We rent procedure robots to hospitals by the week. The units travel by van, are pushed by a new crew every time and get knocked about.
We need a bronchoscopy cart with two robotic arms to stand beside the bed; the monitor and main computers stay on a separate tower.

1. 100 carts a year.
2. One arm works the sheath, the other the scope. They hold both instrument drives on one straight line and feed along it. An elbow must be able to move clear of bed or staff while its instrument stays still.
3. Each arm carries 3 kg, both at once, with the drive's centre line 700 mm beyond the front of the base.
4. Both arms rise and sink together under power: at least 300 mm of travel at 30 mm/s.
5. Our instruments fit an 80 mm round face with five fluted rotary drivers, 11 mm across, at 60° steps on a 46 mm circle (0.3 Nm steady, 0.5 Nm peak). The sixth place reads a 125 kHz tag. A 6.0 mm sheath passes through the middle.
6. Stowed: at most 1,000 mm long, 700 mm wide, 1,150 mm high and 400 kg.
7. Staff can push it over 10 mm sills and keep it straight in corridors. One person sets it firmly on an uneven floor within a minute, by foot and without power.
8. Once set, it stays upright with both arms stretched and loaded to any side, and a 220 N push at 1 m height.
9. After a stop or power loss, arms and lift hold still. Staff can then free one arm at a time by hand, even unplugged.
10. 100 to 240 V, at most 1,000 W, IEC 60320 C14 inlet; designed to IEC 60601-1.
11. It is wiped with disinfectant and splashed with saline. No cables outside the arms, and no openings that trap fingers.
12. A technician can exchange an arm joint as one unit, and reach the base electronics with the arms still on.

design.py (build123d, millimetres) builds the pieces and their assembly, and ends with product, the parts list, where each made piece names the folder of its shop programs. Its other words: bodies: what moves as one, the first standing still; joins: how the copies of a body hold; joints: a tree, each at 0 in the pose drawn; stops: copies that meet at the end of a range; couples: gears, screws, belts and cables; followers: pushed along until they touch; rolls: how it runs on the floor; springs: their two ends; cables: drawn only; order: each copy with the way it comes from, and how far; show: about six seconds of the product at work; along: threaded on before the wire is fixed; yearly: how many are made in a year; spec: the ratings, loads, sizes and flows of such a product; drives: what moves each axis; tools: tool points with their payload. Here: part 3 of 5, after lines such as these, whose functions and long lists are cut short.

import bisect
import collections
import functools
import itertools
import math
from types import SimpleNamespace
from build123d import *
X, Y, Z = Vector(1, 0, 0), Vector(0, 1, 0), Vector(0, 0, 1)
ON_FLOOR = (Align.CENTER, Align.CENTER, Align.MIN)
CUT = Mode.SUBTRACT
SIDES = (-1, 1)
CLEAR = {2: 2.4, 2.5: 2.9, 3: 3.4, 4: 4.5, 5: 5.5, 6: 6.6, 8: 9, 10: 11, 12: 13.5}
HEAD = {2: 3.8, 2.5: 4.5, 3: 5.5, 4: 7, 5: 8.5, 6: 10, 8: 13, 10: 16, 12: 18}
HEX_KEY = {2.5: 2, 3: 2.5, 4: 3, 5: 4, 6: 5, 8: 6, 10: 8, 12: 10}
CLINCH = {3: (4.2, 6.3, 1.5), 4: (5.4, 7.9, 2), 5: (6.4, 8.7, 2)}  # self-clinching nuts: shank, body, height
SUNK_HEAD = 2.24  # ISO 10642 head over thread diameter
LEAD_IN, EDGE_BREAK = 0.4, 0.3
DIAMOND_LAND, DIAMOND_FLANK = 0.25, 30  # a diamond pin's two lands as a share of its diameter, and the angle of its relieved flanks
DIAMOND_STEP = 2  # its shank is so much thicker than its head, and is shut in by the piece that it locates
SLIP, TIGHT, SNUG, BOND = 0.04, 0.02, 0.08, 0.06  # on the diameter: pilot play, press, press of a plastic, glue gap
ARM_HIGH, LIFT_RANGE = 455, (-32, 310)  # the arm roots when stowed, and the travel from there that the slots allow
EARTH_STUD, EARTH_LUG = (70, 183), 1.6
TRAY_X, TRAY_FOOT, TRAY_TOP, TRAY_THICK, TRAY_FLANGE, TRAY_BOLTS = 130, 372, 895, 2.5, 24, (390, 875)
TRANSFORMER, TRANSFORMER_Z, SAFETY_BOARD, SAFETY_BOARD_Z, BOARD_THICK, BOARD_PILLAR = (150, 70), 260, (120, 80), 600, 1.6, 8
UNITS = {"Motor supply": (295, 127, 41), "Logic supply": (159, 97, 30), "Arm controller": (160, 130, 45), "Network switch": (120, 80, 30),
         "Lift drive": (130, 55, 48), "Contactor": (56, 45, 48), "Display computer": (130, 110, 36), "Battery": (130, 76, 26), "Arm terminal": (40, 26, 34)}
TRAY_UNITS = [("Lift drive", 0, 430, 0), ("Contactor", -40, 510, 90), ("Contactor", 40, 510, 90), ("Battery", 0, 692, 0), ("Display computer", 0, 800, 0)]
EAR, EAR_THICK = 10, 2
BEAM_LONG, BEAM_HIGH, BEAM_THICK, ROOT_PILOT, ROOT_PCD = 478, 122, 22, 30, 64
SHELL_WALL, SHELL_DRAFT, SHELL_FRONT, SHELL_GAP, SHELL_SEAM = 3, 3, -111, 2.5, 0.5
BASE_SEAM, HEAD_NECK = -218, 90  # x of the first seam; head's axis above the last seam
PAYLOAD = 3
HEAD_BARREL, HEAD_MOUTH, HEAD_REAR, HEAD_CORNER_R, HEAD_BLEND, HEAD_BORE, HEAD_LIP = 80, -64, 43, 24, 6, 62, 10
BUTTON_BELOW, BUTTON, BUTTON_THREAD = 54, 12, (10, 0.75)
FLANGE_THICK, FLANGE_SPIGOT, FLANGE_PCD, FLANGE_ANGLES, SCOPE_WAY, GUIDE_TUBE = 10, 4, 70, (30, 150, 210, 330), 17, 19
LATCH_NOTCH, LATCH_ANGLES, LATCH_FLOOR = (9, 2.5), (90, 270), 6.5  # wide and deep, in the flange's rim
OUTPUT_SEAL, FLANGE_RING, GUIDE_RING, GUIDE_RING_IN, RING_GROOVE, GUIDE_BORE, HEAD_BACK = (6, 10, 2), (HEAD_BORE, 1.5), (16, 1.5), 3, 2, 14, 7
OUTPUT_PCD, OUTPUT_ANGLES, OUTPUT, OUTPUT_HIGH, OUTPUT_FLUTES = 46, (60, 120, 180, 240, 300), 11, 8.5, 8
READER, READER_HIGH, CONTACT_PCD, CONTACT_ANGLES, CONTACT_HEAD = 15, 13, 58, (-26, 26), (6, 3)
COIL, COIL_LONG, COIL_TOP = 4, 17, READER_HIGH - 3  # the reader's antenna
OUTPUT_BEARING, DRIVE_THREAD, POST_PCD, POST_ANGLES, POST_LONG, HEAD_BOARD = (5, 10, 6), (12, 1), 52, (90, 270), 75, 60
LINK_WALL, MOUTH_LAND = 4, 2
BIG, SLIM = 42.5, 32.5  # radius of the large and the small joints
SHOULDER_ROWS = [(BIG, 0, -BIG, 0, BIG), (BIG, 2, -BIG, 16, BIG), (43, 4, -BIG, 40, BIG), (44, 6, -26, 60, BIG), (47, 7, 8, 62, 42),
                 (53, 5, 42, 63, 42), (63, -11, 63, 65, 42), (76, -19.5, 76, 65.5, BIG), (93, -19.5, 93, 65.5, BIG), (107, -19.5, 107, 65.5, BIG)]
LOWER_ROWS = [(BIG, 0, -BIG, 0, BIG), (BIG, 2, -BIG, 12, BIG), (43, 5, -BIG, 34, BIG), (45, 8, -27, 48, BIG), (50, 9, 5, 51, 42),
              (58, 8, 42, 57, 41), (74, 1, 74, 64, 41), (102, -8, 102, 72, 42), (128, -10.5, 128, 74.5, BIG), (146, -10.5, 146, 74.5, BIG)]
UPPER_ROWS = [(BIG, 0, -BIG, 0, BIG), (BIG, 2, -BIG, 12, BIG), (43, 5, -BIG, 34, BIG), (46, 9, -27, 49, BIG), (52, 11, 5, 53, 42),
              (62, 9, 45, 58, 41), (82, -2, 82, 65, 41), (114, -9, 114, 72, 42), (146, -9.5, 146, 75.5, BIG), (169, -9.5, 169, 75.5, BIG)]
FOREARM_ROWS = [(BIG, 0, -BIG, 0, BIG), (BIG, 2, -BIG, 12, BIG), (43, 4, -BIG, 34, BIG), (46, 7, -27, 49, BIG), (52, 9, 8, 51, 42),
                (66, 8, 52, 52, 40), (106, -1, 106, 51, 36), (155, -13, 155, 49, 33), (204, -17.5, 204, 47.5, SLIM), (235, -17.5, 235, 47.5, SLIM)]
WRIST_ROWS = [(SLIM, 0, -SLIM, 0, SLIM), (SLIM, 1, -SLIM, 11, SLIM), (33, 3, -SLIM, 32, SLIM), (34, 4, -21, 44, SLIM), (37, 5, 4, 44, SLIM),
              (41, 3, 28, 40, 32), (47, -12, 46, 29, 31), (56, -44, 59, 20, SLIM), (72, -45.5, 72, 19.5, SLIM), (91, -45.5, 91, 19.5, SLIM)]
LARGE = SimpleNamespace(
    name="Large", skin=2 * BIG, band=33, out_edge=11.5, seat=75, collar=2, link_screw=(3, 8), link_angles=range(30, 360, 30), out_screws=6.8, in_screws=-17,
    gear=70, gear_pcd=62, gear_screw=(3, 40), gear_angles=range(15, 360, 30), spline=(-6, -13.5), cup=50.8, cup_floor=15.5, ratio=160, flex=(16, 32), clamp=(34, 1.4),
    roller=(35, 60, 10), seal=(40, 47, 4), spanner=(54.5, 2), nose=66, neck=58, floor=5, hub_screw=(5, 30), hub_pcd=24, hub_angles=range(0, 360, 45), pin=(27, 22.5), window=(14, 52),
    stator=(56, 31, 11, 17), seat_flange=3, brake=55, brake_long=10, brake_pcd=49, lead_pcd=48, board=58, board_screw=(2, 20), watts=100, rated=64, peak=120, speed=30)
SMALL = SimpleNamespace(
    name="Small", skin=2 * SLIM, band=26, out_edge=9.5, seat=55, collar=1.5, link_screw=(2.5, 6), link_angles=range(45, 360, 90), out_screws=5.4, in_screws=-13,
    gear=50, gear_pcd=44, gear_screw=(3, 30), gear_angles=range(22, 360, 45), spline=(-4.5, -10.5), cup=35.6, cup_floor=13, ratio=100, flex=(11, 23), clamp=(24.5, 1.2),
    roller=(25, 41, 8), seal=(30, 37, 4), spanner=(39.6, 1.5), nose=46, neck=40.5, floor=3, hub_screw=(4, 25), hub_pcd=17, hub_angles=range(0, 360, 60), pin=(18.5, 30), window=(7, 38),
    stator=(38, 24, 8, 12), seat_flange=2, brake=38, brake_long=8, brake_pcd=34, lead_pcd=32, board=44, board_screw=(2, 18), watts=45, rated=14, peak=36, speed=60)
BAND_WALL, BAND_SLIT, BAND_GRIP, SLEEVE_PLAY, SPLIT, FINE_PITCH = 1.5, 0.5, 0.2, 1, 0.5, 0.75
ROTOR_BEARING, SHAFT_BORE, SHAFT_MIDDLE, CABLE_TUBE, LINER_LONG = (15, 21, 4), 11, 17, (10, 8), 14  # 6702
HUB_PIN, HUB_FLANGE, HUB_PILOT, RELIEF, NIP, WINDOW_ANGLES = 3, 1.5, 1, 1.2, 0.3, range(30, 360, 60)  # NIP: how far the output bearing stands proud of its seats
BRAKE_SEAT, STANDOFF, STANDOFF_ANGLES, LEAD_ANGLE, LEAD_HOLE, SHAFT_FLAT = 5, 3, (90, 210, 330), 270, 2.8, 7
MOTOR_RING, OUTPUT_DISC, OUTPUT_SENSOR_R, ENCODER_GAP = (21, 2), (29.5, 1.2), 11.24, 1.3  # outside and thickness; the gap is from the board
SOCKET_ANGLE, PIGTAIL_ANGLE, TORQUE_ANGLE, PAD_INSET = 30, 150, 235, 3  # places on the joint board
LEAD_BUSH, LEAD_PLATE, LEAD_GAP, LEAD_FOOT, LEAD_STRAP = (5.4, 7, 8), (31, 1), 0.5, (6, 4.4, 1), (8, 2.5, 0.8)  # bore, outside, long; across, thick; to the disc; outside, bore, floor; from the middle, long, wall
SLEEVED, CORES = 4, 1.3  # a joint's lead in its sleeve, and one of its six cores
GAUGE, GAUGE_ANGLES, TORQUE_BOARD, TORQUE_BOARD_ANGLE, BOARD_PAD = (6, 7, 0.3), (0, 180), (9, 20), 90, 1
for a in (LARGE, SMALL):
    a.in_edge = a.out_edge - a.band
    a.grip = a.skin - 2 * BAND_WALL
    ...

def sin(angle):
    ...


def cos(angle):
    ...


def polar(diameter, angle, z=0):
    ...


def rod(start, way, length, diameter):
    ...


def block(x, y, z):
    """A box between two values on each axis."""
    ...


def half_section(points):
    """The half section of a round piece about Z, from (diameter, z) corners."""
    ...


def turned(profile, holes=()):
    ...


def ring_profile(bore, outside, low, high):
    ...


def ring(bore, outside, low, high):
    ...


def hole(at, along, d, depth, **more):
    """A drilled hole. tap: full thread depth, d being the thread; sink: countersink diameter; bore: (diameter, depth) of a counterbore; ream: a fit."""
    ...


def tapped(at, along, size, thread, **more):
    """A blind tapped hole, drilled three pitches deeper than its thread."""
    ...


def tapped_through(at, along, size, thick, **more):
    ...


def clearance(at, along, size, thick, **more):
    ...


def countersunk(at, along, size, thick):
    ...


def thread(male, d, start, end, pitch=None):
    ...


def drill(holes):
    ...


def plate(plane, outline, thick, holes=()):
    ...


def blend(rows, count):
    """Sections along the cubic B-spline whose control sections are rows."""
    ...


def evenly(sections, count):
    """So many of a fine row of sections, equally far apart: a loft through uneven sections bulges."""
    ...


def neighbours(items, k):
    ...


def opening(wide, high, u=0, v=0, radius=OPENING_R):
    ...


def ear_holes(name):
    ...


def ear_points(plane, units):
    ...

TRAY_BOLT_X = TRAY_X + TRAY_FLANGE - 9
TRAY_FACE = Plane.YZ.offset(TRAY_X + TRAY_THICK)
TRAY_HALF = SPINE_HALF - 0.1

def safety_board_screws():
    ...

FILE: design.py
def tray_nuts():
    """Where a screw enters the sheet, its way and its size; a self-clinching nut sits on the far face."""
    units = [(p, -X, 4) for p in ear_points(TRAY_FACE, TRAY_UNITS)]
    board = [(TRAY_FACE.from_local_coords(p + Y * SAFETY_BOARD_Z), -X, 3) for p in safety_board_screws()]
    return units + board + [(Vector(TRAY_BOLT_X, side * TRAY_HALF, z), Y * -side, 5) for side in SIDES for z in TRAY_BOLTS]


def tray_holes():
    return [hole(p, along, CLINCH[size][0], TRAY_THICK + 0.5) for p, along, size in tray_nuts()]


def make_tray():
    with BuildPart() as tray:
        with BuildSketch(Plane.XY.offset(TRAY_FOOT)):
            for inset, mode in ((0, Mode.ADD), (TRAY_THICK, CUT)):
                add(opening(200, 2 * (TRAY_HALF - inset), u=TRAY_X + inset + 100, radius=2 * TRAY_THICK - inset), mode=mode)
            split(bisect_by=Plane.YZ.offset(TRAY_X + TRAY_FLANGE), keep=Keep.BOTTOM)
        extrude(amount=TRAY_TOP - TRAY_FOOT)
        drill(tray_holes())
    return tray.part


def make_safety_board():
    with BuildPart() as board:
        with BuildSketch():
            RectangleRounded(*SAFETY_BOARD, 3)
            with Locations(*safety_board_screws()):
                Circle(1.6, mode=CUT)
        extrude(amount=BOARD_THICK)
    return board.part


def boxed_unit(name):
    long, wide, high = UNITS[name]
    with BuildPart() as unit:
        Box(long, wide, high, align=ON_FLOOR)
        Box(long + 2 * EAR, min(wide, 40), EAR_THICK, align=ON_FLOOR)
        drill(ear_holes(name))
    return unit.part


def earth_lug():
    return plate(Plane.XY, opening(20, 10, u=5, radius=4), EARTH_LUG, [hole(Z * EARTH_LUG, -Z, 5.3, 2)])

def transformer():
    outside, high = TRANSFORMER
    return turned([(CLEAR[8], 0), (outside - 20, 0), (outside, 10), (outside, high - 10), (outside - 20, high), (50, high), (50, high - 10), (CLEAR[8], high - 10)])


# ================================================================ screws; the shank points to -z
def screw(head, size, length, key, top):
    with BuildPart() as body:
        revolve(half_section([(0, -length), (size, -length), *head, (0, top)]), Axis.Z)
        with BuildSketch(Plane.XY.offset(top)):
            RegularPolygon(key / 2, 6, major_radius=False)
        extrude(amount=-0.4 * size, mode=CUT)
    return body.part


def socket_screw(size, length):
    return screw([(size, 0), (HEAD[size], 0), (HEAD[size], size)], size, length, HEX_KEY[size], size)


def countersunk_screw(size, length):
    head = SUNK_HEAD * size
    return screw([(size, (size - head) / 2), (head, 0)], size, length, 0.62 * size, 0)


def button_screw(size, length):
    head, high = 1.9 * size if size < 6 else 10.5, 0.55 * size
    return screw([(size, 0), (head, 0), (head, 0.2 * high), (0.5 * head, high)], size, length, 0.62 * size, high)


def pan_screw(size, length, head, high):
    return screw([(size, 0), (head, 0), (head, 0.6 * high), (0.7 * head, high)], size, length, 0.6 * size, high)


def nut(size, flats, high):
    with BuildPart() as body:
        with BuildSketch():
            RegularPolygon(flats / 2, 6, major_radius=False)
            Circle(size / 2, mode=CUT)
        extrude(amount=high)
    return body.part


def dowel(size, length):
    return turned([(0, 0), (0.8 * size, 0), (size, 0.1 * size), (size, length - 0.1 * size), (0.8 * size, length), (0, length)])


def diamond_pin(size, head, seated):
    """Its head, from z = 0, is relieved along x, and so takes up 0.04 each way in the distance to its round mate. The shank is p6."""
    fit, shank, length, land, tip = size - SLIP / 2, size + DIAMOND_STEP + TIGHT, head + seated, DIAMOND_LAND * size, 0.1 * size
    slope = math.tan(math.radians(DIAMOND_FLANK))
    apex = (math.sqrt(fit ** 2 - land ** 2) + land / slope) / 2
    with BuildPart() as pin:
        revolve(half_section([(0, 0), (size - 2 * tip, 0), (fit, tip), (fit, head), (shank, head), (shank, length - tip), (shank - 2 * tip, length), (0, length)]), Axis.Z)
        with BuildSketch():
            Circle(2 * size)
            Polygon((apex * slope, 0), (0, apex), (-apex * slope, 0), (0, -apex), align=None, mode=CUT)
        extrude(amount=head, mode=CUT)
    return pin.part


def clinch_nut(size):
    shank, body, high = CLINCH[size]
    return turned([(size, -0.9), (shank, -0.9), (shank, 0), (body, 0), (body, high), (size, high)])


def set_screw(size, length):
    return screw([(size, 0)], size, length, size / 2, 0)


# ================================================================ arm links
def oval(inner_x, inner_y, outer_x, outer_y, high):
    """An upright ellipse between two points of the parting plane, both halves leaning in by the pattern's draft."""
    middle, half = Vector(inner_x + outer_x, inner_y + outer_y) / 2, Vector(inner_x - outer_x, inner_y - outer_y) / 2
    lean, edges = half.normalized() * high * sin(2), []
    for way in (1, -1):
        points = [middle + (half * cos(angle) + Z * high * sin(angle)) * way for angle in range(0, 181, 18)]
        ends = [(Z * high * up - lean) * way * math.radians(18) for up in (1, -1)]
        edges.append(Edge.make_spline(points, ends, parameters=list(range(11)), scale=False))
    return Wire(edges)


def link_sections(rows, wall=0):
    """A link's sections, drawn in by a wall."""
    sections, drawn_in = evenly(blend(rows, 2000), 31), []
    for k, (xi, yi, xo, yo, high) in enumerate(sections):
        before, after = neighbours(sections, k)
        square = Vector(yo - yi, xi - xo) if k in (0, len(sections) - 1) else None
        inner, outer = [Z.cross(square if square is not None else Vector(after[i] - before[i], after[i + 1] - before[i + 1])).normalized() * wall for i in (0, 2)]
        drawn_in.append((xi + inner.X, yi + inner.Y, xo - outer.X, yo - outer.Y, high - wall))
    return drawn_in


def link_body(rows, wall=0):
    return Solid.make_loft([oval(*section) for section in link_sections(rows, wall)])


def sleeve_length(a, half):
    return (a.out_edge if half == "out" else -a.in_edge) - a.collar


def sleeve_diameter(a, half):
    return a.grip if half == "out" else a.grip - SLEEVE_PLAY


def sleeve_holes(seam, a, half):
    """The countersunk holes by which a sleeve is screwed to its half of an actuator."""
    z = a.out_edge - a.out_screws if half == "out" else a.in_screws - a.in_edge
    size, outside = a.link_screw[0], sleeve_diameter(a, half)
    return [hole(seam.from_local_coords(polar(outside, angle, z)), seam.origin - seam.from_local_coords(polar(2, angle)), CLEAR[size], 5.5, sink=SUNK_HEAD * size + outside - 2 * a.sunk) for angle in a.link_angles]


def link_ends(rows, barrel, tube):
    """Each end of a link: its seam's plane (z points out of the link), the actuator and the half of it that the end takes."""
    x, inner, _, outer, _ = rows[-1]
    return [(Plane((0, 0, 0), x_dir=X, z_dir=-Y), *barrel), (Plane((x, (inner + outer) / 2, 0), x_dir=Y, z_dir=X), *tube)]


def add_sleeves(ends):
    """Sleeves that pass under the joint bands, bored for the actuators."""
    for seam, a, half in ends:
        long, outside = sleeve_length(a, half), sleeve_diameter(a, half)
        revolve(seam * half_section([(a.seat, -MOUTH_LAND), (outside, -MOUTH_LAND - 2), (outside, long - LEAD_IN), (outside - 2 * LEAD_IN, long), (a.seat + 2 * LEAD_IN, long), (a.seat, long - LEAD_IN)]), Axis(seam.origin, seam.z_dir))
        drill(sleeve_holes(seam, a, half))


def link(rows, barrel, tube):
    """A356 in T6 temper."""
    with BuildPart() as casting:
        add(link_body(rows))
        add(link_body(rows, LINK_WALL), mode=CUT)
        add_sleeves(link_ends(rows, barrel, tube))
    return casting.part


LINKS = {"Shoulder": (SHOULDER_ROWS, (LARGE, "in"), (LARGE, "out")), "Lower arm": (LOWER_ROWS, (LARGE, "out"), (LARGE, "in")),
         "Upper arm": (UPPER_ROWS, (LARGE, "in"), (LARGE, "out")), "Forearm": (FOREARM_ROWS, (LARGE, "out"), (SMALL, "in")),
         "First wrist": (WRIST_ROWS, (SMALL, "in"), (SMALL, "out")), "Second wrist": (WRIST_ROWS, (SMALL, "out"), (SMALL, "out"))}


def make_shoulder():
    return link(*LINKS["Shoulder"])


def make_lower_arm():
    return link(*LINKS["Lower arm"])


def make_upper_arm():
    return link(*LINKS["Upper arm"])


def make_forearm():
    return link(*LINKS["Forearm"])


def make_first_wrist():
    return link(*LINKS["First wrist"])


def make_second_wrist():
    return link(*LINKS["Second wrist"])


ROOT_LONG = SHELL_FRONT - BASE_SEAM
ROOT_SEAM = Plane((0, 0, ROOT_LONG), x_dir=X, z_dir=Z)


def arm_root_profile():
    pilot, sleeve, end = ROOT_PILOT - SLIP, sleeve_diameter(LARGE, "in"), ROOT_LONG + sleeve_length(LARGE, "in")
    skin = [(LARGE.skin - 2 * EDGE_BREAK, 0), (LARGE.skin, EDGE_BREAK), (LARGE.skin, ROOT_LONG - EDGE_BREAK), (LARGE.skin - 2 * EDGE_BREAK, ROOT_LONG)]
    return [(20, -4), (pilot - 2 * LEAD_IN, -4), (pilot, LEAD_IN - 4), (pilot, 0), *skin, (sleeve, ROOT_LONG), (sleeve, end - LEAD_IN), (sleeve - 2 * LEAD_IN, end),
            (LARGE.seat + 2 * LEAD_IN, end), (LARGE.seat, end - LEAD_IN), (LARGE.seat, 20), (20, 20)]


def root_circle():
    return [polar(ROOT_PCD, angle) for angle in range(0, 360, 60)]


def arm_root_holes():
    return [tapped(p, Z, 6, 13) for p in root_circle()] + sleeve_holes(ROOT_SEAM, LARGE, "in")


def make_arm_root():
    return turned(arm_root_profile(), arm_root_holes())


# ================================================================ instrument drive
HEAD_SEAM = Plane((0, -HEAD_NECK, 0), x_dir=X, z_dir=-Y)
FLANGE_SEAT = Plane((HEAD_MOUTH, 0, 0), x_dir=Z, z_dir=-X)


@functools.cache
def head_body(wall=0):
    """Barrel and neck; with a wall, the room inside them."""
    r, rear = HEAD_BARREL / 2 - wall, HEAD_REAR - (HEAD_BACK if wall else 0)
    mouth = [(HEAD_MOUTH + HEAD_LIP + 4, r), (HEAD_MOUTH + HEAD_LIP, HEAD_BORE / 2), (HEAD_MOUTH, HEAD_BORE / 2)] if wall else [(HEAD_MOUTH, r)]
    with BuildPart(mode=Mode.PRIVATE) as body:
        with BuildSketch() as section:
            Polygon((HEAD_MOUTH, 0), (rear + 0.5, 0), (rear - 1, r), *mouth, align=None)
            fillet(section.vertices().group_by(Axis.Y)[-1].sort_by(Axis.X)[-1], HEAD_CORNER_R - wall)
        revolve(axis=Axis.X)
        add(Solid.make_cylinder(SLIM - wall, HEAD_NECK, Plane((0, 0, 0), x_dir=-X, z_dir=-Y)))
        fillet([e for e in body.edges(Select.NEW) if e.geom_type != GeomType.LINE and e.center().Y > 1 - HEAD_NECK], HEAD_BLEND + wall)
        if wall:  # the lead-in for the guide tube's O-ring
            revolve(Plane((rear, 0, 0), x_dir=Y, z_dir=X).location * half_section([(0, -1), (GUIDE_TUBE + 4, -1), (GUIDE_TUBE - 1, 3), (0, 3)]), Axis.X)
    return body.part


def head_holes():
    screws = [tapped(FLANGE_SEAT.from_local_coords(polar(FLANGE_PCD, angle)), X, 2.5, 7) for angle in FLANGE_ANGLES]
    button = tapped_through((-SLIM, -BUTTON_BELOW, 0), X, BUTTON_THREAD[0], LINK_WALL + 1, pitch=BUTTON_THREAD[1])
    return screws + [button, hole((HEAD_REAR + 0.5, 0, 0), -X, GUIDE_TUBE, HEAD_BACK + 1, ream=True)]


FLANGE_RING_SEAT = HEAD_BORE + 1.6 * FLANGE_RING[1]


def make_head_housing():
    with BuildPart() as casting:
        add(head_body())
        add(head_body(LINK_WALL), mode=CUT)
        add_sleeves([(HEAD_SEAM, SMALL, "in")])
        drill([hole(FLANGE_SEAT.origin, X, FLANGE_RING_SEAT, RING_GROOVE, sink=FLANGE_RING_SEAT + 2 * LEAD_IN, flat=True)])
        drill(head_holes())
    return casting.part


def drive_flange_profile():
    spigot, groove = HEAD_BORE - SLIP, HEAD_BARREL - 3
    return [(GUIDE_TUBE + 2 * LEAD_IN, -FLANGE_SPIGOT), (spigot - 2 * LEAD_IN, -FLANGE_SPIGOT), (spigot, LEAD_IN - FLANGE_SPIGOT), (spigot, 0), (HEAD_BARREL, 0), (HEAD_BARREL, 3.5), (groove, 3.5), (groove, 5.5),
            (HEAD_BARREL, 5.5), (HEAD_BARREL, FLANGE_THICK - 1), (HEAD_BARREL - 2, FLANGE_THICK), (SCOPE_WAY + 1, FLANGE_THICK), (SCOPE_WAY, FLANGE_THICK - 0.5), (SCOPE_WAY, FLANGE_THICK - 2),
            (GUIDE_TUBE, FLANGE_THICK - 2), (GUIDE_TUBE, LEAD_IN - FLANGE_SPIGOT)]


READER_THREAD = thread(True, 8, Z * -(FLANGE_THICK + FLANGE_SPIGOT), Z * -2, 1)  # set with sealant
OUTPUT_SHOULDER = 7  # height of the output bearings' shoulder in the flange


def flange_bores():
    """Shaft hole, bearing seat and motor thread of each output from behind, and its seal's seat from the front."""
    thick, starts = FLANGE_THICK + FLANGE_SPIGOT, [polar(OUTPUT_PCD, angle, -FLANGE_SPIGOT) for angle in OUTPUT_ANGLES]
    return [h for p in starts for h in (hole(p, Z, 8, thick + 0.5), hole(p, Z, OUTPUT_BEARING[1], FLANGE_SPIGOT + OUTPUT_SHOULDER, flat=True, fit=True),
                                        hole(p + Z * thick, -Z, *OUTPUT_SEAL[1:], flat=True, fit=True),
                                        hole(p, Z, DRIVE_THREAD[0], FLANGE_SPIGOT + 2, tap=FLANGE_SPIGOT + 0.4, pitch=DRIVE_THREAD[1], flat=True))]


def drive_flange_holes():
    thick = FLANGE_THICK + FLANGE_SPIGOT
    return ([countersunk(polar(FLANGE_PCD, angle, FLANGE_THICK), -Z, 2.5, FLANGE_THICK) for angle in FLANGE_ANGLES]
            + [tapped_through(polar(OUTPUT_PCD, 0, FLANGE_THICK), -Z, READER_THREAD["d"], thick, pitch=READER_THREAD["pitch"])]
            + [hole(polar(CONTACT_PCD, angle, FLANGE_THICK), -Z, 2.5, thick + 1, ream=True) for angle in CONTACT_ANGLES]
            + [tapped(polar(POST_PCD, angle, -FLANGE_SPIGOT), Z, 2.5, 7) for angle in POST_ANGLES])


def latch_notches():
    """Where an instrument's adapter clips on."""
    wide, deep = LATCH_NOTCH
    return [Rot(0, 0, angle) * opening(wide, wide, u=(HEAD_BARREL + wide) / 2 - deep, radius=2.2) for angle in LATCH_ANGLES]


def make_drive_flange():
    with BuildPart() as flange:
        revolve(half_section(drive_flange_profile()), Axis.Z)
        for notch in latch_notches():
            extrude(Plane.XY.offset(LATCH_FLOOR) * notch, amount=FLANGE_THICK, mode=CUT)
        drill(flange_bores() + drive_flange_holes())
    return flange.part


def output_seal():
    """Its closed face lies flush with the flange, where a cloth reaches it."""
    bore, outside, wide = OUTPUT_SEAL
    return turned([(outside - 1.6, 0), (outside + 0.2, 0), (outside + 0.2, wide), (bore + 0.2, wide), (bore - 0.3, wide - 0.5), (bore + 0.6, wide - 1), (outside - 1.6, wide - 1)])


OUTPUT_FOOT, TANG, TANG_PLAY = FLANGE_THICK + 1, (2, 3), 0.1  # the gearhead's shaft ends in a tang that slides into a slot, wide and deep; the play comes off the tang
OUTPUT_END = OUTPUT_SHOULDER - OUTPUT_BEARING[2]


def drive_output_profile():
    seat, track, foot, top = OUTPUT_BEARING[0] + TIGHT / 2, OUTPUT_SEAL[0], OUTPUT_END, OUTPUT_FOOT + OUTPUT_HIGH
    return [(0, top), (0, foot), (seat - 0.6, foot), (seat, foot + 0.3), (seat, OUTPUT_SHOULDER), (track - 0.4, OUTPUT_SHOULDER), (track, OUTPUT_SHOULDER + 0.8), (track, OUTPUT_FOOT),
            (OUTPUT, OUTPUT_FOOT), (OUTPUT, top - 1), (OUTPUT - 2, top)]


def flute_centres():
    return [polar(OUTPUT - 0.6, 360 * k / OUTPUT_FLUTES) for k in range(OUTPUT_FLUTES)]


def make_drive_output():
    with BuildPart() as output:
        revolve(half_section(drive_output_profile()), Axis.Z)
        with BuildSketch(Plane.XY.offset(OUTPUT_FOOT + 2)):
            with Locations(*flute_centres()):
                Circle(1)
        extrude(amount=OUTPUT_HIGH, mode=CUT)
        with BuildSketch(Plane.XY.offset(OUTPUT_END)):
            Rectangle(OUTPUT, TANG[0])
        extrude(amount=TANG[1], mode=CUT)
    return output.part


def reader_post_profile():
    """Houses the antenna that reads the instrument's tag."""
    size, end = READER_THREAD["d"], -FLANGE_THICK - FLANGE_SPIGOT
    stud = [(size - 1.4, end), (size, end + 0.7), (size, -2), (size - 1.4, -2), (size - 1.4, 0)]
    return [(0, READER_HIGH), (0, COIL_TOP), (COIL, COIL_TOP), (COIL, end), *stud, (READER, 0), (READER, READER_HIGH - 1), (READER - 2, READER_HIGH)]


def make_reader_post():
    return turned(reader_post_profile())


def reader_coil():
    low, high = COIL_TOP - COIL_LONG, COIL_TOP - BOND
    return turned([(0, low), (COIL - BOND, low), (COIL - BOND, high), (0, high)])


GUIDE_END = HEAD_MOUTH - HEAD_REAR


def guide_tube_profile():
    """Caught between the flange's lip and the head board, which lies behind its collar."""
    outside, tail, top, board = GUIDE_TUBE + SNUG, GUIDE_TUBE - 0.2, FLANGE_THICK - 2, 0.4 - FLANGE_SPIGOT - POST_LONG
    floor, low, high = GUIDE_TUBE - 1.6 * GUIDE_RING[1], GUIDE_END + GUIDE_RING_IN - RING_GROOVE / 2, GUIDE_END + GUIDE_RING_IN + RING_GROOVE / 2
    groove, collar = [(tail, low), (floor, low), (floor, high), (tail, high)], [(tail, board), (tail + 2, board), (tail + 2, board + 3), (outside, board + 3)]
    return [(GUIDE_BORE, GUIDE_END), (tail - 2 * LEAD_IN, GUIDE_END), (tail, GUIDE_END + LEAD_IN), *groove, *collar, (outside, top - LEAD_IN), (outside - 2 * LEAD_IN, top), (GUIDE_BORE, top)]


def guide_tube_mouths():
    return [hole(Z * z, along, GUIDE_BORE, 2, sink=SCOPE_WAY - 1) for z, along in ((FLANGE_THICK - 2, -Z), (GUIDE_END, Z))]


def make_guide_tube():
    return turned(guide_tube_profile(), guide_tube_mouths())


def head_board_screws():
    return [polar(POST_PCD, angle) for angle in POST_ANGLES]


def make_head_board():
    return round_board(HEAD_BOARD, GUIDE_TUBE + 0.6, head_board_screws(), 2.5)


def output_motor():
    """Nose, reaction torque sensor, gearhead, motor and encoder, in the flange's frame."""
    nose, face = OUTPUT_END, -FLANGE_SPIGOT
    return turned([(0, -70), (11, -70), (11, -62), (13, -62), (13, -14), (15, -14), (15, face), (DRIVE_THREAD[0], face), (DRIVE_THREAD[0], 0), (9.8, 0), (9.8, nose), (8, nose), (8, nose - 1), (3.1, nose - 1), (3.1, -8), (0, -8)])


def head_button():
    return turned([(0, -9), (7, -9), (7, -6), (BUTTON_THREAD[0], -6), (BUTTON_THREAD[0], 0), (BUTTON, 0), (BUTTON, 1.5), (9, 2), (9, 3.5), (7, 4.2), (0, 4.5)])


def output_motor_shaft():
    with BuildPart() as shaft:
        revolve(half_section(ring_profile(0, 3, -7.5, OUTPUT_END + TANG[1] - 0.3)), Axis.Z)
        add([block((-2, 2), (side * (TANG[0] - TANG_PLAY) / 2, side * 2), (OUTPUT_END - 0.3, OUTPUT_SHOULDER)) for side in SIDES], mode=CUT)
    return shaft.part


def spring_contact():
    with BuildPart() as contact:
        with BuildSketch():
            SlotOverall(*CONTACT_HEAD)
        extrude(amount=1)
        revolve(half_section([(0, -FLANGE_THICK - FLANGE_SPIGOT), (2.5 - BOND, -FLANGE_THICK - FLANGE_SPIGOT), (2.5 - BOND, 1), (1.5, 2), (0, 2)]), Axis.Z)
    return contact.part


# ================================================================ joint actuators
def radial_holes(a, z, depth, through=False):
    make = tapped_through if through else tapped
    return [make(polar(a.seat, angle, z), polar(-2, angle), a.link_screw[0], depth) for angle in a.link_angles]


def gear_circle(a, z):
    return [polar(a.gear_pcd, angle, z) for angle in a.gear_angles]


def hub_circle(a, z):
    return [polar(a.hub_pcd, angle, z) for angle in a.hub_angles]


def output_cup_profile(a):
    inside, seat, collar, boss, pilot = a.nose + 1, a.seat - SLIP, a.grip - 2, a.roller[0] + 2, a.roller[0] - RELIEF
    return [(inside + 2 * LEAD_IN, SPLIT), (collar, SPLIT), (collar, a.collar), (seat, a.collar), (seat, a.out_edge), (a.nose + 6, a.out_edge + 1.5), (a.nose + 6, a.floor_top - 2), (a.nose + 2, a.floor_top),
            (boss, a.floor_top), (boss, a.boss_top), (CABLE_TUBE[0], a.boss_top), (CABLE_TUBE[0], a.hub_end), (pilot, a.hub_end), (pilot, a.floor_under), (inside, a.floor_under), (inside, SPLIT + LEAD_IN)]


def hub_bolts(a):
    return [clearance(p, -Z, a.hub_screw[0], a.floor) for p in hub_circle(a, a.boss_top)]


def hub_pin_hole(a, top, thick):
    """One dowel runs through cup, hub and flexspline."""
    return hole(polar(*a.pin, top), -Z, HUB_PIN, thick + 0.5, ream=True)


def output_cup_holes(a):
    """The windows leave six spokes. Shear gauges on two opposite ones make a full bridge, in which tilt and side force cancel: 0.8 mV at the large joint's rated torque, 0.4 at the small one's."""
    windows = [hole(polar(a.window[1], angle, a.floor_top), -Z, a.window[0], a.floor + 0.5) for angle in WINDOW_ANGLES]
    return windows + hub_bolts(a) + [hub_pin_hole(a, a.boss_top, a.floor)] + radial_holes(a, a.out_screws, (a.seat - a.nose) / 2 - 0.5, True)


def output_hub_profile(a):
    """Its nut clamps the bearing's inner ring against the flange."""
    size, low, neck, (pilot, boss) = a.roller[0], a.cup_floor - HUB_FLANGE, a.roller_end - NIP, a.flex
    seat, core = size + TIGHT / 2, size - RELIEF - SLIP
    return [(boss + 0.2, low), (size + 4, low), (size + 4, a.cup_floor), (seat, a.cup_floor), (seat, neck), (core, neck), (core, neck + RELIEF), (size, neck + RELIEF), (size, a.nose_end - 0.6), (core, a.nose_end),
            (core, a.hub_end - LEAD_IN), (core - 2 * LEAD_IN, a.hub_end), (CABLE_TUBE[0], a.hub_end), (CABLE_TUBE[0], a.cup_floor + 2.5), (pilot, a.cup_floor + 2.5), (pilot, a.cup_floor), (boss + 0.2, a.cup_floor)]


def output_hub_holes(a):
    long = a.hub_end - a.cup_floor
    return [clearance(p, -Z, a.hub_screw[0], long) for p in hub_circle(a, a.hub_end)] + [hub_pin_hole(a, a.hub_end, long)]


def hub_thread(a, male):
    return thread(male, a.roller[0], Z * a.nose_end, Z * (a.roller_end + (RELIEF - NIP if male else 0)), FINE_PITCH)


def hub_nut_profile(a):
    """Its outside is the seal's track."""
    return [(a.roller[0], a.roller_end), (a.seal[0], a.roller_end), (a.seal[0], a.nose_end - LEAD_IN), (a.seal[0] - LEAD_IN, a.nose_end), (a.roller[0], a.nose_end)]


def hub_nut_holes(a):
    """For the pin spanner."""
    return [hole(polar((a.roller[0] + a.seal[0]) / 2, angle, a.nose_end), -Z, 1.5, 1.2, flat=True) for angle in (0, 180)]


def ring_thread(a, male):
    return thread(male, a.roller[1] + 2, Z * a.nose_end, Z * (a.roller_end + (0 if male else RELIEF)), FINE_PITCH)


def gear_housing_profile(a):
    """The seat is shallower than the bearing, so that the ring clamps its outer race."""
    face, bore, mouth, seat, spigot = a.spline[0], a.cup + 1.8, a.roller[1] + 2, a.seat - SLIP, a.gear - SLIP
    return [(bore, face), (spigot - 2 * LEAD_IN, face), (spigot, face + LEAD_IN), (spigot, face + 1.5), (seat, face + 1.5), (seat, -a.collar), (a.grip - 2, -a.collar), (a.grip - 2, -SPLIT),
            (a.neck, -SPLIT), (a.neck, a.cup_floor - 3), (a.nose, a.cup_floor - 3), (a.nose, a.nose_end - LEAD_IN), (a.nose - 2 * LEAD_IN, a.nose_end),
            (mouth, a.nose_end), (mouth, a.roller_end + RELIEF), (mouth + 0.3, a.roller_end + RELIEF), (mouth + 0.3, a.roller_end - NIP), (a.roller[1], a.roller_end - NIP), (a.roller[1], a.cup_floor), (bore, a.cup_floor)]


def gear_housing_holes(a):
    return [tapped_through(p, Z, a.gear_screw[0], -SPLIT - a.spline[0]) for p in gear_circle(a, a.spline[0])]


def bearing_ring_profile(a):
    outside = a.roller[1] + 2
    return [(a.seal[1], a.roller_end), (outside - 1, a.roller_end), (outside, a.roller_end + 0.5), (outside, a.nose_end), (a.seal[1] + 2 * LEAD_IN, a.nose_end), (a.seal[1], a.nose_end - LEAD_IN)]


def bearing_ring_holes(a):
    """For the pin spanner, midway between the seal's bore and the thread."""
    circle, pin = a.spanner
    return [hole(polar(circle, angle, a.nose_end), -Z, pin, 1.5, flat=True) for angle in (0, 180)]


def cable_tube_profile(a):
    """Its flange is the hub screws' nut, and its spigot centres flexspline and hub."""
    outside, bore, under, pilot, top = CABLE_TUBE[0] - SLIP, CABLE_TUBE[1], a.cup_floor - 3, a.flex[0] - SLIP, a.cup_floor + 2
    return [(bore + 0.6, a.tube_end), (outside - 0.6, a.tube_end), (outside, a.tube_end + 0.3), (outside, under - 6), (a.clamp[0], under - 6), (a.clamp[0], under),
            (pilot, under), (pilot, top - LEAD_IN), (pilot - 2 * LEAD_IN, top), (bore, top), (bore, a.tube_end + 0.3)]


def cable_tube_holes(a):
    return [tapped_through(p, -Z, a.hub_screw[0], 6) for p in hub_circle(a, a.cup_floor - 3)]


def cable_tube(a):
    """The flange's edge is rounded, so that its flat ends inside the flexspline's boss and the diaphragm flexes clear of it."""
    with BuildPart() as tube:
        revolve(half_section(cable_tube_profile(a)), Axis.Z)
        fillet(tube.edges().filter_by(GeomType.CIRCLE).group_by(SortBy.RADIUS)[-1].sort_by(Axis.Z)[-1], a.clamp[1])
        drill(cable_tube_holes(a))
    return tube.part


def lead_guide(a):
    """Held by the board's screws. The leads cross its back, each pinched under a strap, and turn over its rounded mouth into the tube."""
    (bore, outside, long), (across, thick), (foot, pocket, floor), (start, strap, wall) = LEAD_BUSH, LEAD_PLATE, LEAD_FOOT, LEAD_STRAP
    back, under, end, room = a.guide_back, a.guide_back + thick, a.tube_end + long, CORES - 0.1
    with BuildPart() as guide:
        with BuildSketch(Plane.XY.offset(back)):
            Circle(across / 2)
            with PolarLocations(0, len(STANDOFF_ANGLES), STANDOFF_ANGLES[0]):
                Rectangle(a.brake_pcd / 2, foot - 0.4, align=(Align.MIN, Align.CENTER))
        extrude(amount=thick)
        chamfer(guide.edges().filter_by(GeomType.CIRCLE).group_by(Axis.Z)[0], LEAD_IN)
        add([rod(p + Z * back, Z, a.board_back - back, foot) for p in joint_board_screws(a)])
        add(rod(Z * under, Z, a.board_back - under, OUTPUT_DISC[0] + 2 * LEAD_GAP), mode=CUT)
        revolve(half_section([(0, under), (outside + 2 * LEAD_GAP, under), (outside, a.tube_end), (outside, end), (0, end)]), Axis.Z)
        add(rod(Z * back, Z, end - back, bore), mode=CUT)
        fillet(guide.edges(Select.LAST).filter_by(GeomType.CIRCLE).sort_by(Axis.Z)[0], thick)
        for angle, wide in ((PIGTAIL_ANGLE, 6 * CORES + 0.4), (TORQUE_ANGLE, CORES + 0.2)):
            with BuildSketch(Plane(polar(2 * start, angle, back), x_dir=-Z, z_dir=polar(2, angle))):
                Rectangle(room + wall, wide + 2 * thick, align=(Align.MIN, Align.CENTER))
                Rectangle(room, wide, align=(Align.MIN, Align.CENTER), mode=CUT)
            extrude(amount=strap)
        drill(lead_guide_holes(a))
    return guide.part


def lead_guide_holes(a):
    high = a.board_back - a.guide_back
    return [clearance(p + Z * a.guide_back, Z, 2, high, bore=(LEAD_FOOT[1], high - LEAD_FOOT[2])) for p in joint_board_screws(a)]


def stack_ends(a):
    """Front and rear of the stator's laminations."""
    front = a.wall - 0.5 - (a.stator[3] - a.stator[2]) / 2
    return front, front - a.stator[2]


def motor_housing_profile(a):
    """The front bearing slides in, and the wave washer holds it against the lip."""
    rim, floor, seat, stator, lip, bearing = a.spline[0] + 1.3, a.spline[1], a.seat - SLIP, a.stator[0], ROTOR_BEARING[1] - 2, ROTOR_BEARING[1] + TIGHT / 2
    return [(stator + 2 * LEAD_IN, a.motor_end), (a.gear, a.motor_end), (a.gear, a.in_edge - 1.5), (seat, a.in_edge), (seat, rim), (a.gear + 2 * LEAD_IN, rim), (a.gear, rim - LEAD_IN), (a.gear, floor),
            (a.cup + 3, floor), (a.cup + 3, floor - 0.8), (lip, floor - 0.8), (lip, floor - 2), (bearing, floor - 2), (bearing, a.wall + LEAD_IN), (bearing + 2 * LEAD_IN, a.wall),
            (stator - 3, a.wall), (stator - 3, stack_ends(a)[0]), (stator, stack_ends(a)[0]), (stator, a.motor_end + LEAD_IN)]


def motor_housing_holes(a):
    return [clearance(p, Z, a.gear_screw[0], a.spline[1] - a.motor_end) for p in gear_circle(a, a.motor_end)] + radial_holes(a, a.in_screws, a.link_screw[1] - 1.8)


def brake_seat_profile(a):
    """The rear bearing is bonded in while its wave washer preloads it."""
    pilot, lip, bearing, flange = a.stator[0] - SLIP, ROTOR_BEARING[1] - 2, ROTOR_BEARING[1] + SLIP, a.motor_end - a.seat_flange
    return [(lip, a.brake_face), (a.brake, a.brake_face), (a.brake, flange), (a.gear, flange), (a.gear, a.motor_end), (pilot, a.motor_end), (pilot, a.motor_end + 1), (pilot - 2 * LEAD_IN, a.motor_end + 1 + LEAD_IN),
            (a.stator[0] - 3, a.motor_end + 1 + LEAD_IN), (a.stator[0] - 3, a.motor_end), (bearing + 2 * LEAD_IN, a.motor_end), (bearing, a.motor_end - LEAD_IN), (bearing, a.brake_face + 1), (lip, a.brake_face + 1)]


def brake_seat_holes(a):
    bolts = [clearance(p, Z, a.gear_screw[0], a.seat_flange) for p in gear_circle(a, a.motor_end - a.seat_flange)]
    standoffs = [tapped_through(polar(a.brake_pcd, angle, a.brake_face), Z, 2, BRAKE_SEAT) for angle in STANDOFF_ANGLES]
    return bolts + standoffs + [hole(polar(a.lead_pcd, LEAD_ANGLE, a.brake_face), Z, LEAD_HOLE, BRAKE_SEAT + 0.5)]


def rotor_shaft_profile(a):
    seat, front, rear = ROTOR_BEARING[0] + TIGHT / 2, a.spline[0] - 0.5, a.board_face + ENCODER_GAP
    return [(SHAFT_BORE, rear), (seat - 2 * LEAD_IN, rear), (seat, rear + LEAD_IN), (seat, a.motor_end + 0.5), (SHAFT_MIDDLE - BOND, a.motor_end + 0.5), (SHAFT_MIDDLE - BOND, a.wall),
            (seat, a.wall), (seat, front - LEAD_IN), (seat - 2 * LEAD_IN, front), (SHAFT_BORE, front)]


def shaft_flats(a):
    """From where to where the flats run that drive the wave generator and the brake's hub."""
    return [(a.spline[1] - 2, a.spline[0] + 6), (a.board_face - 3.5, a.brake_face - 0.5)]


def rotor_shaft(a):
    with BuildPart() as shaft:
        revolve(half_section(rotor_shaft_profile(a)), Axis.Z)
        add([block((SHAFT_FLAT, SHAFT_MIDDLE), (-SHAFT_MIDDLE, SHAFT_MIDDLE), span) for span in shaft_flats(a)], mode=CUT)
    return shaft.part


def flatted_hub(profile):
    """A bought hub whose bore has the rotor shaft's flat."""
    bore = min(size for size, _ in profile)
    with BuildPart() as hub:
        revolve(half_section(profile), Axis.Z)
        add(block((SHAFT_FLAT + TIGHT, bore / 2 + 0.2), (-3, 3), [z for size, z in profile if size == bore]))
    return hub.part


def cable_bush():
    """Lines a 10 mm bore where a cable leaves it; its barbs are left smooth"""
    bore, outside, long = CABLE_TUBE[1] - 1, CABLE_TUBE[0] + SNUG, 11.5
    return turned([(bore, -long), (outside - 0.6, -long), (outside, 0.5 - long), (outside, 0), (CABLE_TUBE[0] + 2, 0), (CABLE_TUBE[0] + 2, 1), (bore + 2, 1), (bore, 0)])


def joint_band(a):
    """A split ring, rolled a little small and sprung over the link screws."""
    with BuildPart() as band:
        revolve(half_section(ring_profile(a.grip - BAND_GRIP, a.skin - BAND_GRIP, a.in_edge + 0.6, a.out_edge - 0.3)), Axis.Z, revolution_arc=band_arc(a))
    return band.part


def band_arc(a):
    return 360 - math.degrees(2 * BAND_SLIT / a.grip)


def round_board(outside, bore, screws, size):
    with BuildPart() as board:
        with BuildSketch():
            Circle(outside / 2)
            Circle(bore / 2, mode=CUT)
            with Locations(*screws):
                Circle(size / 2 + 0.1, mode=CUT)
        extrude(amount=BOARD_THICK)
    return board.part


def joint_board_screws(a):
    return [polar(a.brake_pcd, angle) for angle in STANDOFF_ANGLES]


def make_large_output_cup():
    return turned(output_cup_profile(LARGE), output_cup_holes(LARGE))


def make_small_output_cup():
    return turned(output_cup_profile(SMALL), output_cup_holes(SMALL))


def make_large_output_hub():
    return turned(output_hub_profile(LARGE), output_hub_holes(LARGE))


def make_small_output_hub():
    return turned(output_hub_profile(SMALL), output_hub_holes(SMALL))


def make_large_hub_nut():
    return turned(hub_nut_profile(LARGE), hub_nut_holes(LARGE))


def make_small_hub_nut():
    return turned(hub_nut_profile(SMALL), hub_nut_holes(SMALL))


def make_large_gear_housing():
    return turned(gear_housing_profile(LARGE), gear_housing_holes(LARGE))


def make_small_gear_housing():
    return turned(gear_housing_profile(SMALL), gear_housing_holes(SMALL))


def make_large_bearing_ring():
    return turned(bearing_ring_profile(LARGE), bearing_ring_holes(LARGE))


def make_small_bearing_ring():
    return turned(bearing_ring_profile(SMALL), bearing_ring_holes(SMALL))


def make_large_cable_tube():
    return cable_tube(LARGE)


def make_small_cable_tube():
    return cable_tube(SMALL)


def make_large_lead_guide():
    return lead_guide(LARGE)


def make_small_lead_guide():
    return lead_guide(SMALL)


def make_large_motor_housing():
    return turned(motor_housing_profile(LARGE), motor_housing_holes(LARGE))


def make_small_motor_housing():
    return turned(motor_housing_profile(SMALL), motor_housing_holes(SMALL))


def make_large_brake_seat():
    return turned(brake_seat_profile(LARGE), brake_seat_holes(LARGE))


def make_small_brake_seat():
    return turned(brake_seat_profile(SMALL), brake_seat_holes(SMALL))


def make_large_rotor_shaft():
    return rotor_shaft(LARGE)


def make_small_rotor_shaft():
    return rotor_shaft(SMALL)


def make_large_band():
    return joint_band(LARGE)


def make_small_band():
    return joint_band(SMALL)


def make_large_joint_board():
    return round_board(LARGE.board, SHAFT_BORE, joint_board_screws(LARGE), 2)


def make_small_joint_board():
    return round_board(SMALL.board, SHAFT_BORE, joint_board_screws(SMALL), 2)


def torque_board_outline():
    return opening(*TORQUE_BOARD, radius=1.5)


def make_torque_board():
    return plate(Plane.XY, torque_board_outline(), BOARD_THICK)

def v_ring():
    """Stretched over the cable tube; its lip runs on the wave generator's hub and keeps the grease out of the rotor shaft."""
    return turned([(9, 1.4), (11.5, 1.4), (16.2, -0.1), (17, 0.3), (13.5, 2), (13.5, 4.5), (9, 4.5)])


def circular_spline(a):
    return turned(ring_profile(a.cup + 0.2, a.gear - SLIP / 2, a.spline[1], a.spline[0]), [clearance(p, -Z, a.gear_screw[0], a.spline[0] - a.spline[1]) for p in gear_circle(a, a.spline[0])])


def flexspline(a):
    (pilot, boss), under = a.flex, a.cup_floor - 3
    profile = [(pilot, under), (a.cup - 1, under), (a.cup - 1, a.spline[1]), (a.cup, a.spline[1]), (a.cup, under + 0.5), (boss, under + 0.5), (boss, a.cup_floor), (pilot, a.cup_floor)]
    return turned(profile, [clearance(p, -Z, a.hub_screw[0], 3) for p in hub_circle(a, a.cup_floor)] + [hub_pin_hole(a, a.cup_floor, 3)])


def wave_generator(a):
    bore, front, rear = ROTOR_BEARING[0] + BOND, a.spline[0] - 0.5, a.spline[1]
    return flatted_hub([(bore, rear - 2), (SHAFT_MIDDLE, rear - 2), (SHAFT_MIDDLE, rear), (a.cup - 1.2, rear), (a.cup - 1.2, front), (a.cup - 12, front), (a.cup - 14, front - 2), (bore + 6, front - 2), (bore + 4, front), (bore, front)])


def stator(a):
    (front, rear), outside, bore = stack_ends(a), a.stator[0] - BOND, a.stator[1]
    coils = a.stator[0] - 4
    return turned([(bore + 1, a.motor_end + 0.5), (coils, a.motor_end + 0.5), (coils, rear), (outside, rear), (outside, front), (coils, front), (coils, a.wall - 0.5), (bore + 1, a.wall - 0.5),
                   (bore + 1, front), (bore, front), (bore, rear), (bore + 1, rear)])


def rotor(a):
    front, rear = stack_ends(a)
    return ring(SHAFT_MIDDLE, a.stator[1] - 1, rear - 1, front + 1)


def brake_body(a):
    """End plate, armature and coil cup round the friction disc's room."""
    room, face = a.lead_pcd - 5, a.brake_face
    profile = [(23, a.brake_end), (a.brake, a.brake_end), (a.brake, face), (23, face), (23, face - 1), (room, face - 1), (room, face - 2.8), (23, face - 2.8)]
    holes = [clearance(polar(a.brake_pcd, angle, face), -Z, 2, a.brake_long) for angle in STANDOFF_ANGLES]
    return turned(profile, holes + [hole(polar(a.lead_pcd, LEAD_ANGLE, face), -Z, LEAD_HOLE, a.brake_long + 0.5)])


def brake_disc(a):
    bore, disc, face = ROTOR_BEARING[0] + BOND, a.lead_pcd - 6, a.brake_face
    return flatted_hub([(bore, face - 5), (20, face - 5), (20, face - 2.7), (disc, face - 2.7), (disc, face - 1.1), (20, face - 1.1), (20, face - 0.5), (bore, face - 0.5)])


def bearing_race(size, outer):
    """One ring of a bearing that stands on z = 0; the rolling elements count with the outer one."""
    bore, outside, wide = size
    middle = bore + 0.37 * (outside - bore)
    return ring(middle + 0.2, outside, 0, wide) if outer else ring(bore, middle, 0, wide)


def lip_seal(a):
    bore, outside, wide = a.seal
    return turned([(outside - 2, 0), (outside + 0.3, 0), (outside + 0.3, wide), (bore + 1, wide), (bore - 0.6, wide / 3), (bore + 1.6, wide / 3), (bore + 2.6, wide - 1), (outside - 2, wide - 1)])


def standoff(size, flats, long, stud):
    """A hexagon pillar from z = 0 up, tapped at its top, with a stud below."""
    with BuildPart() as pillar:
        with BuildSketch():
            RegularPolygon(flats / 2, 6, major_radius=False)
        extrude(amount=long)
        add(rod((0, 0, 0), -Z, stud, size))
        add(rod((0, 0, long), -Z, standoff_depth(size, long), size), mode=CUT)
    return pillar.part


def standoff_depth(size, long):
    return min(3 * size, long - 0.4)


def standoff_threads(size, long, stud):
    return [thread(True, size, (0, 0, 0), Z * -stud), thread(False, size, Z * long, Z * (long - standoff_depth(size, long)))]


# ================================================================ where every copy goes
PLACES, BODIES = collections.defaultdict(list), {"frame": []}
JOINS, JOINTS, DRIVES, COUPLES, STOPS, FOLLOWERS, SPRINGS, TOOLS, CABLES, GROUPS = ([] for _ in range(10))
CART, CARRIAGE, FLIP = Location(), Pos(0, 0, ARM_HIGH), Rot(180, 0, 0)
SCREW_KINDS = {"Socket screw": "ISO4762 M", "Countersunk screw": "ISO10642 M", "Button screw": "ISO7380 M", "Pan screw": "ISO7045 M", "Set screw": "ISO4026 M", "Tapping screw": "TAPPING "}
SCREWS = {}


def copies(name, shape):
    return [place * shape for place in PLACES[name]]


def put(name, place=CART, body="frame"):
    PLACES[name].append(place)
    copy = f"{name}-{len(PLACES[name])}"
    BODIES.setdefault(body, []).append(copy)
    return copy


def point(frame, p=(0, 0, 0)):
    return (frame * Pos(Vector(p))).position


def way(frame, direction=Z):
    return point(frame, direction) - frame.position


def listed(vector):
    return [round(v, 5) + 0.0 for v in vector]


def step(what, direction, travel, **more):
    return {"put": [what] if isinstance(what, str) else what, "from": listed(direction), "travel": travel, **more}


def group(name, steps):
    GROUPS.append({"group": name, "steps": steps})
    return "@" + name


def fasten(kind, size, length, frame, holes, body="frame", under=0):
    """A screw in each hole, and the steps that drive them."""
    name, by_way = f"{kind} {'' if kind == 'Tapping screw' else 'M'}{size}x{length}", collections.defaultdict(list)
    SCREWS[name] = f"{SCREW_KINDS[kind]}{size}x{length}"
    for h in holes:
        seat = h["at"] + h["along"] * (h.get("bore", (0, 0))[1] + under)
        by_way[tuple(listed(way(frame, -h["along"])))].append(put(name, frame * Plane(seat, z_dir=-h["along"]).location, body))
    return [step(screws, direction, length + 15) for direction, screws in by_way.items()]


def dowels(length, frame, holes, host, body="frame", proud=0):
    """A dowel pressed into each of the host's holes, and the steps that do it."""
    steps = []
    for h in holes:
        SCREWS[f"Dowel {h['d']}x{length:g}"] = f"ISO2338 {h['d']}x{length:g}"
        pin = put(f"Dowel {h['d']}x{length:g}", frame * Plane(h["at"] - h["along"] * proud, z_dir=h["along"]).location, body)
        JOINS.append([pin, host, "press"])
        steps.append(step(pin, way(frame, -h["along"]), length + 5))
    return steps


def locating_pins(length, frame, holes, host, proud, body="frame"):
    """A dowel in the host's first hole and a diamond pin in its second, with the lands square to the line between them."""
    first, second = holes
    seat = Plane(second["at"] - second["along"] * proud, x_dir=second["at"] - first["at"], z_dir=second["along"])
    pin = put(f"Diamond pin {first['d']}", frame * seat.location, body)
    JOINS.append([pin, host, "press"])
    return [*dowels(length, frame, [first], host, body, proud), step(pin, way(frame, -second["along"]), length + 5)]


def joint(name, kind, on, moves, at, axis, **more):
    JOINTS.append({"name": name, "type": kind, "on": on, "moves": moves, "at": listed(at), "axis": listed(axis), **more})


def bearing(name, place, inner_body, outer_body):
    return [put(f"{name} inner ring", place, inner_body), put(f"{name} outer ring", place, outer_body)]


# ---------------------------------------------------------------- arms
def actuator(axis, a, fixed, turning, stays, moves):
    """One joint actuator, built aside. fixed and turning are the frames of its motor half and its output half."""
    n, spins, up = a.name, axis + " rotor", way(fixed)
    housing, hub, cup = put(f"{n} gear housing", fixed, stays), put(f"{n} output hub", turning, moves), put(f"{n} output cup", turning, moves)
    roller, hub_nut = bearing(f"{n} output bearing", fixed * Pos(0, 0, a.cup_floor), moves, stays), put(f"{n} hub nut", turning, moves)
    lock, seal = put(f"{n} bearing ring", fixed, stays), put(f"{n} seal", fixed * Pos(0, 0, a.nose_end - a.seal[2]), stays)
    flex, tube, spline = put(f"{n} flexspline", turning, moves), put(f"{n} cable tube", turning, moves), put(f"{n} circular spline", fixed, stays)
    case, windings, seat = put(f"{n} motor housing", fixed, stays), put(f"{n} stator", fixed, stays), put(f"{n} brake seat", fixed, stays)
    shaft, magnets, cam = put(f"{n} rotor shaft", fixed, spins), put(f"{n} rotor", fixed, spins), put(f"{n} wave generator", fixed, spins)
    front, rear = (bearing("Rotor bearing", fixed * Pos(0, 0, z), spins, stays) for z in (a.wall, a.motor_end + 0.5 - ROTOR_BEARING[2]))
    washer, tube_seal = put("Wave washer", fixed * Pos(0, 0, a.brake_face + 1), stays), put("Tube seal", turning * Pos(0, 0, a.spline[0] - 0.5), moves)
    brake = [put(f"{n} brake", fixed, stays), put(f"{n} brake disc", fixed, spins)]  # the disc floats on the shaft's flat
    motor_ring, output_ring = put("Motor encoder ring", fixed * Pos(0, 0, a.board_face + ENCODER_GAP), spins), put("Output encoder ring", turning * Pos(0, 0, a.tube_end), moves)
    pillars = [put("Joint board pillar", fixed * Pos(p + Z * a.board_face), stays) for p in joint_board_screws(a)]
    liner, sleeve = put("Cable liner", turning * Pos(0, 0, a.boss_top - LINER_LONG), moves), put("Lead sleeve", fixed * Pos(polar(a.lead_pcd, LEAD_ANGLE, a.brake_face)), stays)
    board, guide = put(f"{n} joint board", fixed * Pos(0, 0, a.board_back), stays), put(f"{n} lead guide", fixed, stays)
    gauges, seat_of_pad = [put("Strain gauge", turning * on_spoke(a, angle), moves) for angle in GAUGE_ANGLES], turning * on_spoke(a, TORQUE_BOARD_ANGLE)
    pad, amplifier = put("Torque board pad", seat_of_pad, moves), put("Torque board", seat_of_pad * Pos(0, 0, BOARD_PAD), moves)
    JOINS.extend([[roller[0], hub, "press"], [seal, lock, "press"], [windings, case, "glue"], [magnets, shaft, "glue"], [cam, shaft, "glue"],
                  [front[0], shaft, "press"], [rear[0], shaft, "press"], [rear[1], seat, "glue"], [tube_seal, tube, "press"],
                  [motor_ring, shaft, "glue"], [output_ring, tube, "glue"], [liner, hub, "press"], [sleeve, seat, "press"],
                  *([gauge, cup, "glue"] for gauge in gauges), [pad, cup, "glue"], [amplifier, pad, "glue"]])
    joint(spins, "hinge", stays, spins, fixed.position, up)
    rotor_group = group(spins, [{"put": [shaft]}, step(magnets, -up, 40), step(rear, -up, 20), step(front, up, 25)])
    motor = group(axis + " motor", [{"put": [case]}, step(windings, -up, 25), step(rotor_group, -up, 45), step(cam, up, 15), step(washer, -up, 15), step(seat, -up, 20), step(sleeve, -up, 10)])
    sensor = group(axis + " torque sensor", [{"put": [cup]}, step([*gauges, pad], up, 10), step(amplifier, up, 10)])
    steps = [{"put": [housing]}, step(roller, up, 20), step(lock, up, 10), step(hub, -up, 45), step(hub_nut, up, 10), step(seal, up, 10), step(sensor, up, 40), step(flex, -up, 30), step(tube, -up, 40),
             *dowels(a.boss_top - a.cup_floor + 3, turning, [hub_pin_hole(a, a.boss_top, 0)], hub, moves), *fasten("Socket screw", *a.hub_screw, turning, hub_bolts(a), moves), step(liner, up, 20),
             step(tube_seal, -up, 65), step(spline, -up, 60), step(motor, -up, 65), *fasten("Socket screw", *a.gear_screw, fixed, brake_seat_holes(a)[:len(a.gear_angles)], stays),
             step(brake, -up, 20), step(motor_ring, -up, 10), step(pillars, -up, 20), step(board, -up, 10),
             step(output_ring, -up, 10), step(guide, -up, 20), *fasten("Pan screw", *a.board_screw, fixed, lead_guide_holes(a), stays)]
    leads(a, fixed, turning, stays, moves)
    return SimpleNamespace(group=group(axis + " actuator", steps), motor=[windings, magnets], gear=[cam, flex], rotor=spins)


def on_spoke(a, angle):
    return Location(polar(a.window[1], angle, a.floor_top), angle)


def instrument_drive(arm, head, body):
    """The head with its five outputs, built aside."""
    frame = head * FLANGE_SEAT.location
    out, flange, housing = way(frame), put("Drive flange", frame, body), put("Head housing", head, body)
    steps = [{"put": [flange]}]
    for k, angle in enumerate(OUTPUT_ANGLES, 1):
        place, name = frame * Pos(polar(OUTPUT_PCD, angle)), f"{arm} output {k}"
        rings = bearing("Drive bearing", place * Pos(0, 0, OUTPUT_END), name, body)
        motor, output = [put("Output motor", place, body), put("Output motor shaft", place, name)], put("Drive output", place, name)
        seal = put("Output seal", place * Pos(0, 0, FLANGE_THICK - OUTPUT_SEAL[2]), body)
        JOINS.extend([[rings[1], flange, "press"], [rings[0], output, "press"], [seal, flange, "press"]])
        joint(name, "hinge", body, name, place.position, out)
        DRIVES.append({"joint": name, "by": motor, "rated": 0.3, "peak": 0.5, "speed": 360, "brake": False})
        steps += [step(rings, -out, 20), step(seal, out, 10), step(output, out, 15), step(motor, -out, 20)]  # the output is pressed in while its bearing can be backed up
        pair(body, frame, [polar(OUTPUT_PCD, angle, z) for z in (-70, -FLANGE_SPIGOT - POST_LONG)])
    post, coil = (put(piece, frame * Pos(polar(OUTPUT_PCD, 0, FLANGE_THICK)), body) for piece in ("Reader post", "Reader coil"))
    tube = put("Guide tube", frame, body)
    contacts = [put("Spring contact", frame * Location(polar(CONTACT_PCD, angle, FLANGE_THICK), angle), body) for angle in CONTACT_ANGLES]
    pillars = [put("Head board pillar", frame * Pos(p - Z * FLANGE_SPIGOT) * FLIP, body) for p in head_board_screws()]
    under = -FLANGE_SPIGOT - POST_LONG - BOARD_THICK
    o_rings = [put("Flange ring", frame * Pos(0, 0, -RING_GROOVE / 2), body), put("Guide tube ring", frame * Pos(0, 0, GUIDE_END + GUIDE_RING_IN), body)]
    JOINS.extend([seal, seat, "press"] for seal, inner in zip(o_rings, (flange, tube)) for seat in (inner, housing))
    JOINS.extend([[tube, flange, "press"], [coil, post, "glue"], *([contact, flange, "glue"] for contact in contacts)])
    steps += [step([post, *contacts], out, 20), step(coil, -out, 30), step(tube, -out, 90), step(pillars, -out, 90), step(put("Head board", frame * Pos(0, 0, under), body), -out, 35),
              *fasten("Pan screw", 2.5, 6, frame, [hole(p + Z * under, Z, 2.5, 0) for p in head_board_screws()], body), *({"put": [seal], "in_place": "opened"} for seal in o_rings)]
    pair(body, frame, [polar(OUTPUT_PCD, 0, z) for z in (FLANGE_THICK + COIL_TOP - COIL_LONG, under + BOARD_THICK)])
    for start in [polar(CONTACT_PCD - 1, angle, -FLANGE_SPIGOT) for angle in CONTACT_ANGLES]:
        cable(1, "grey plastic", body, frame, [start, (start.X, start.Y, under + BOARD_THICK)])
    for z, colour in zip((-1.1, 0, 1.1), ("red", "black", "white")):  # the button's common and its two contacts
        cable(1, colour + " plastic", body, head, [(9 - SLIM, -BUTTON_BELOW, z), (-8, -BUTTON_BELOW + 6, z), (8, -34, z + 5), (HEAD_BOARD_X, -25, z + 8)])
    TOOLS.append({"on": flange, "at": listed(point(frame, Z * FLANGE_THICK)), "payload_kg": PAYLOAD})
    button = put("Arm button", head * Plane((-SLIM, -BUTTON_BELOW, 0), z_dir=-X).location, body)
    return group(body, [{"put": [housing]}, step(button, out, 15), step(group(arm + " drive", steps), out, 115), *fasten("Countersunk screw", 2.5, 16, frame, drive_flange_holes()[:len(FLANGE_ANGLES)], body)])
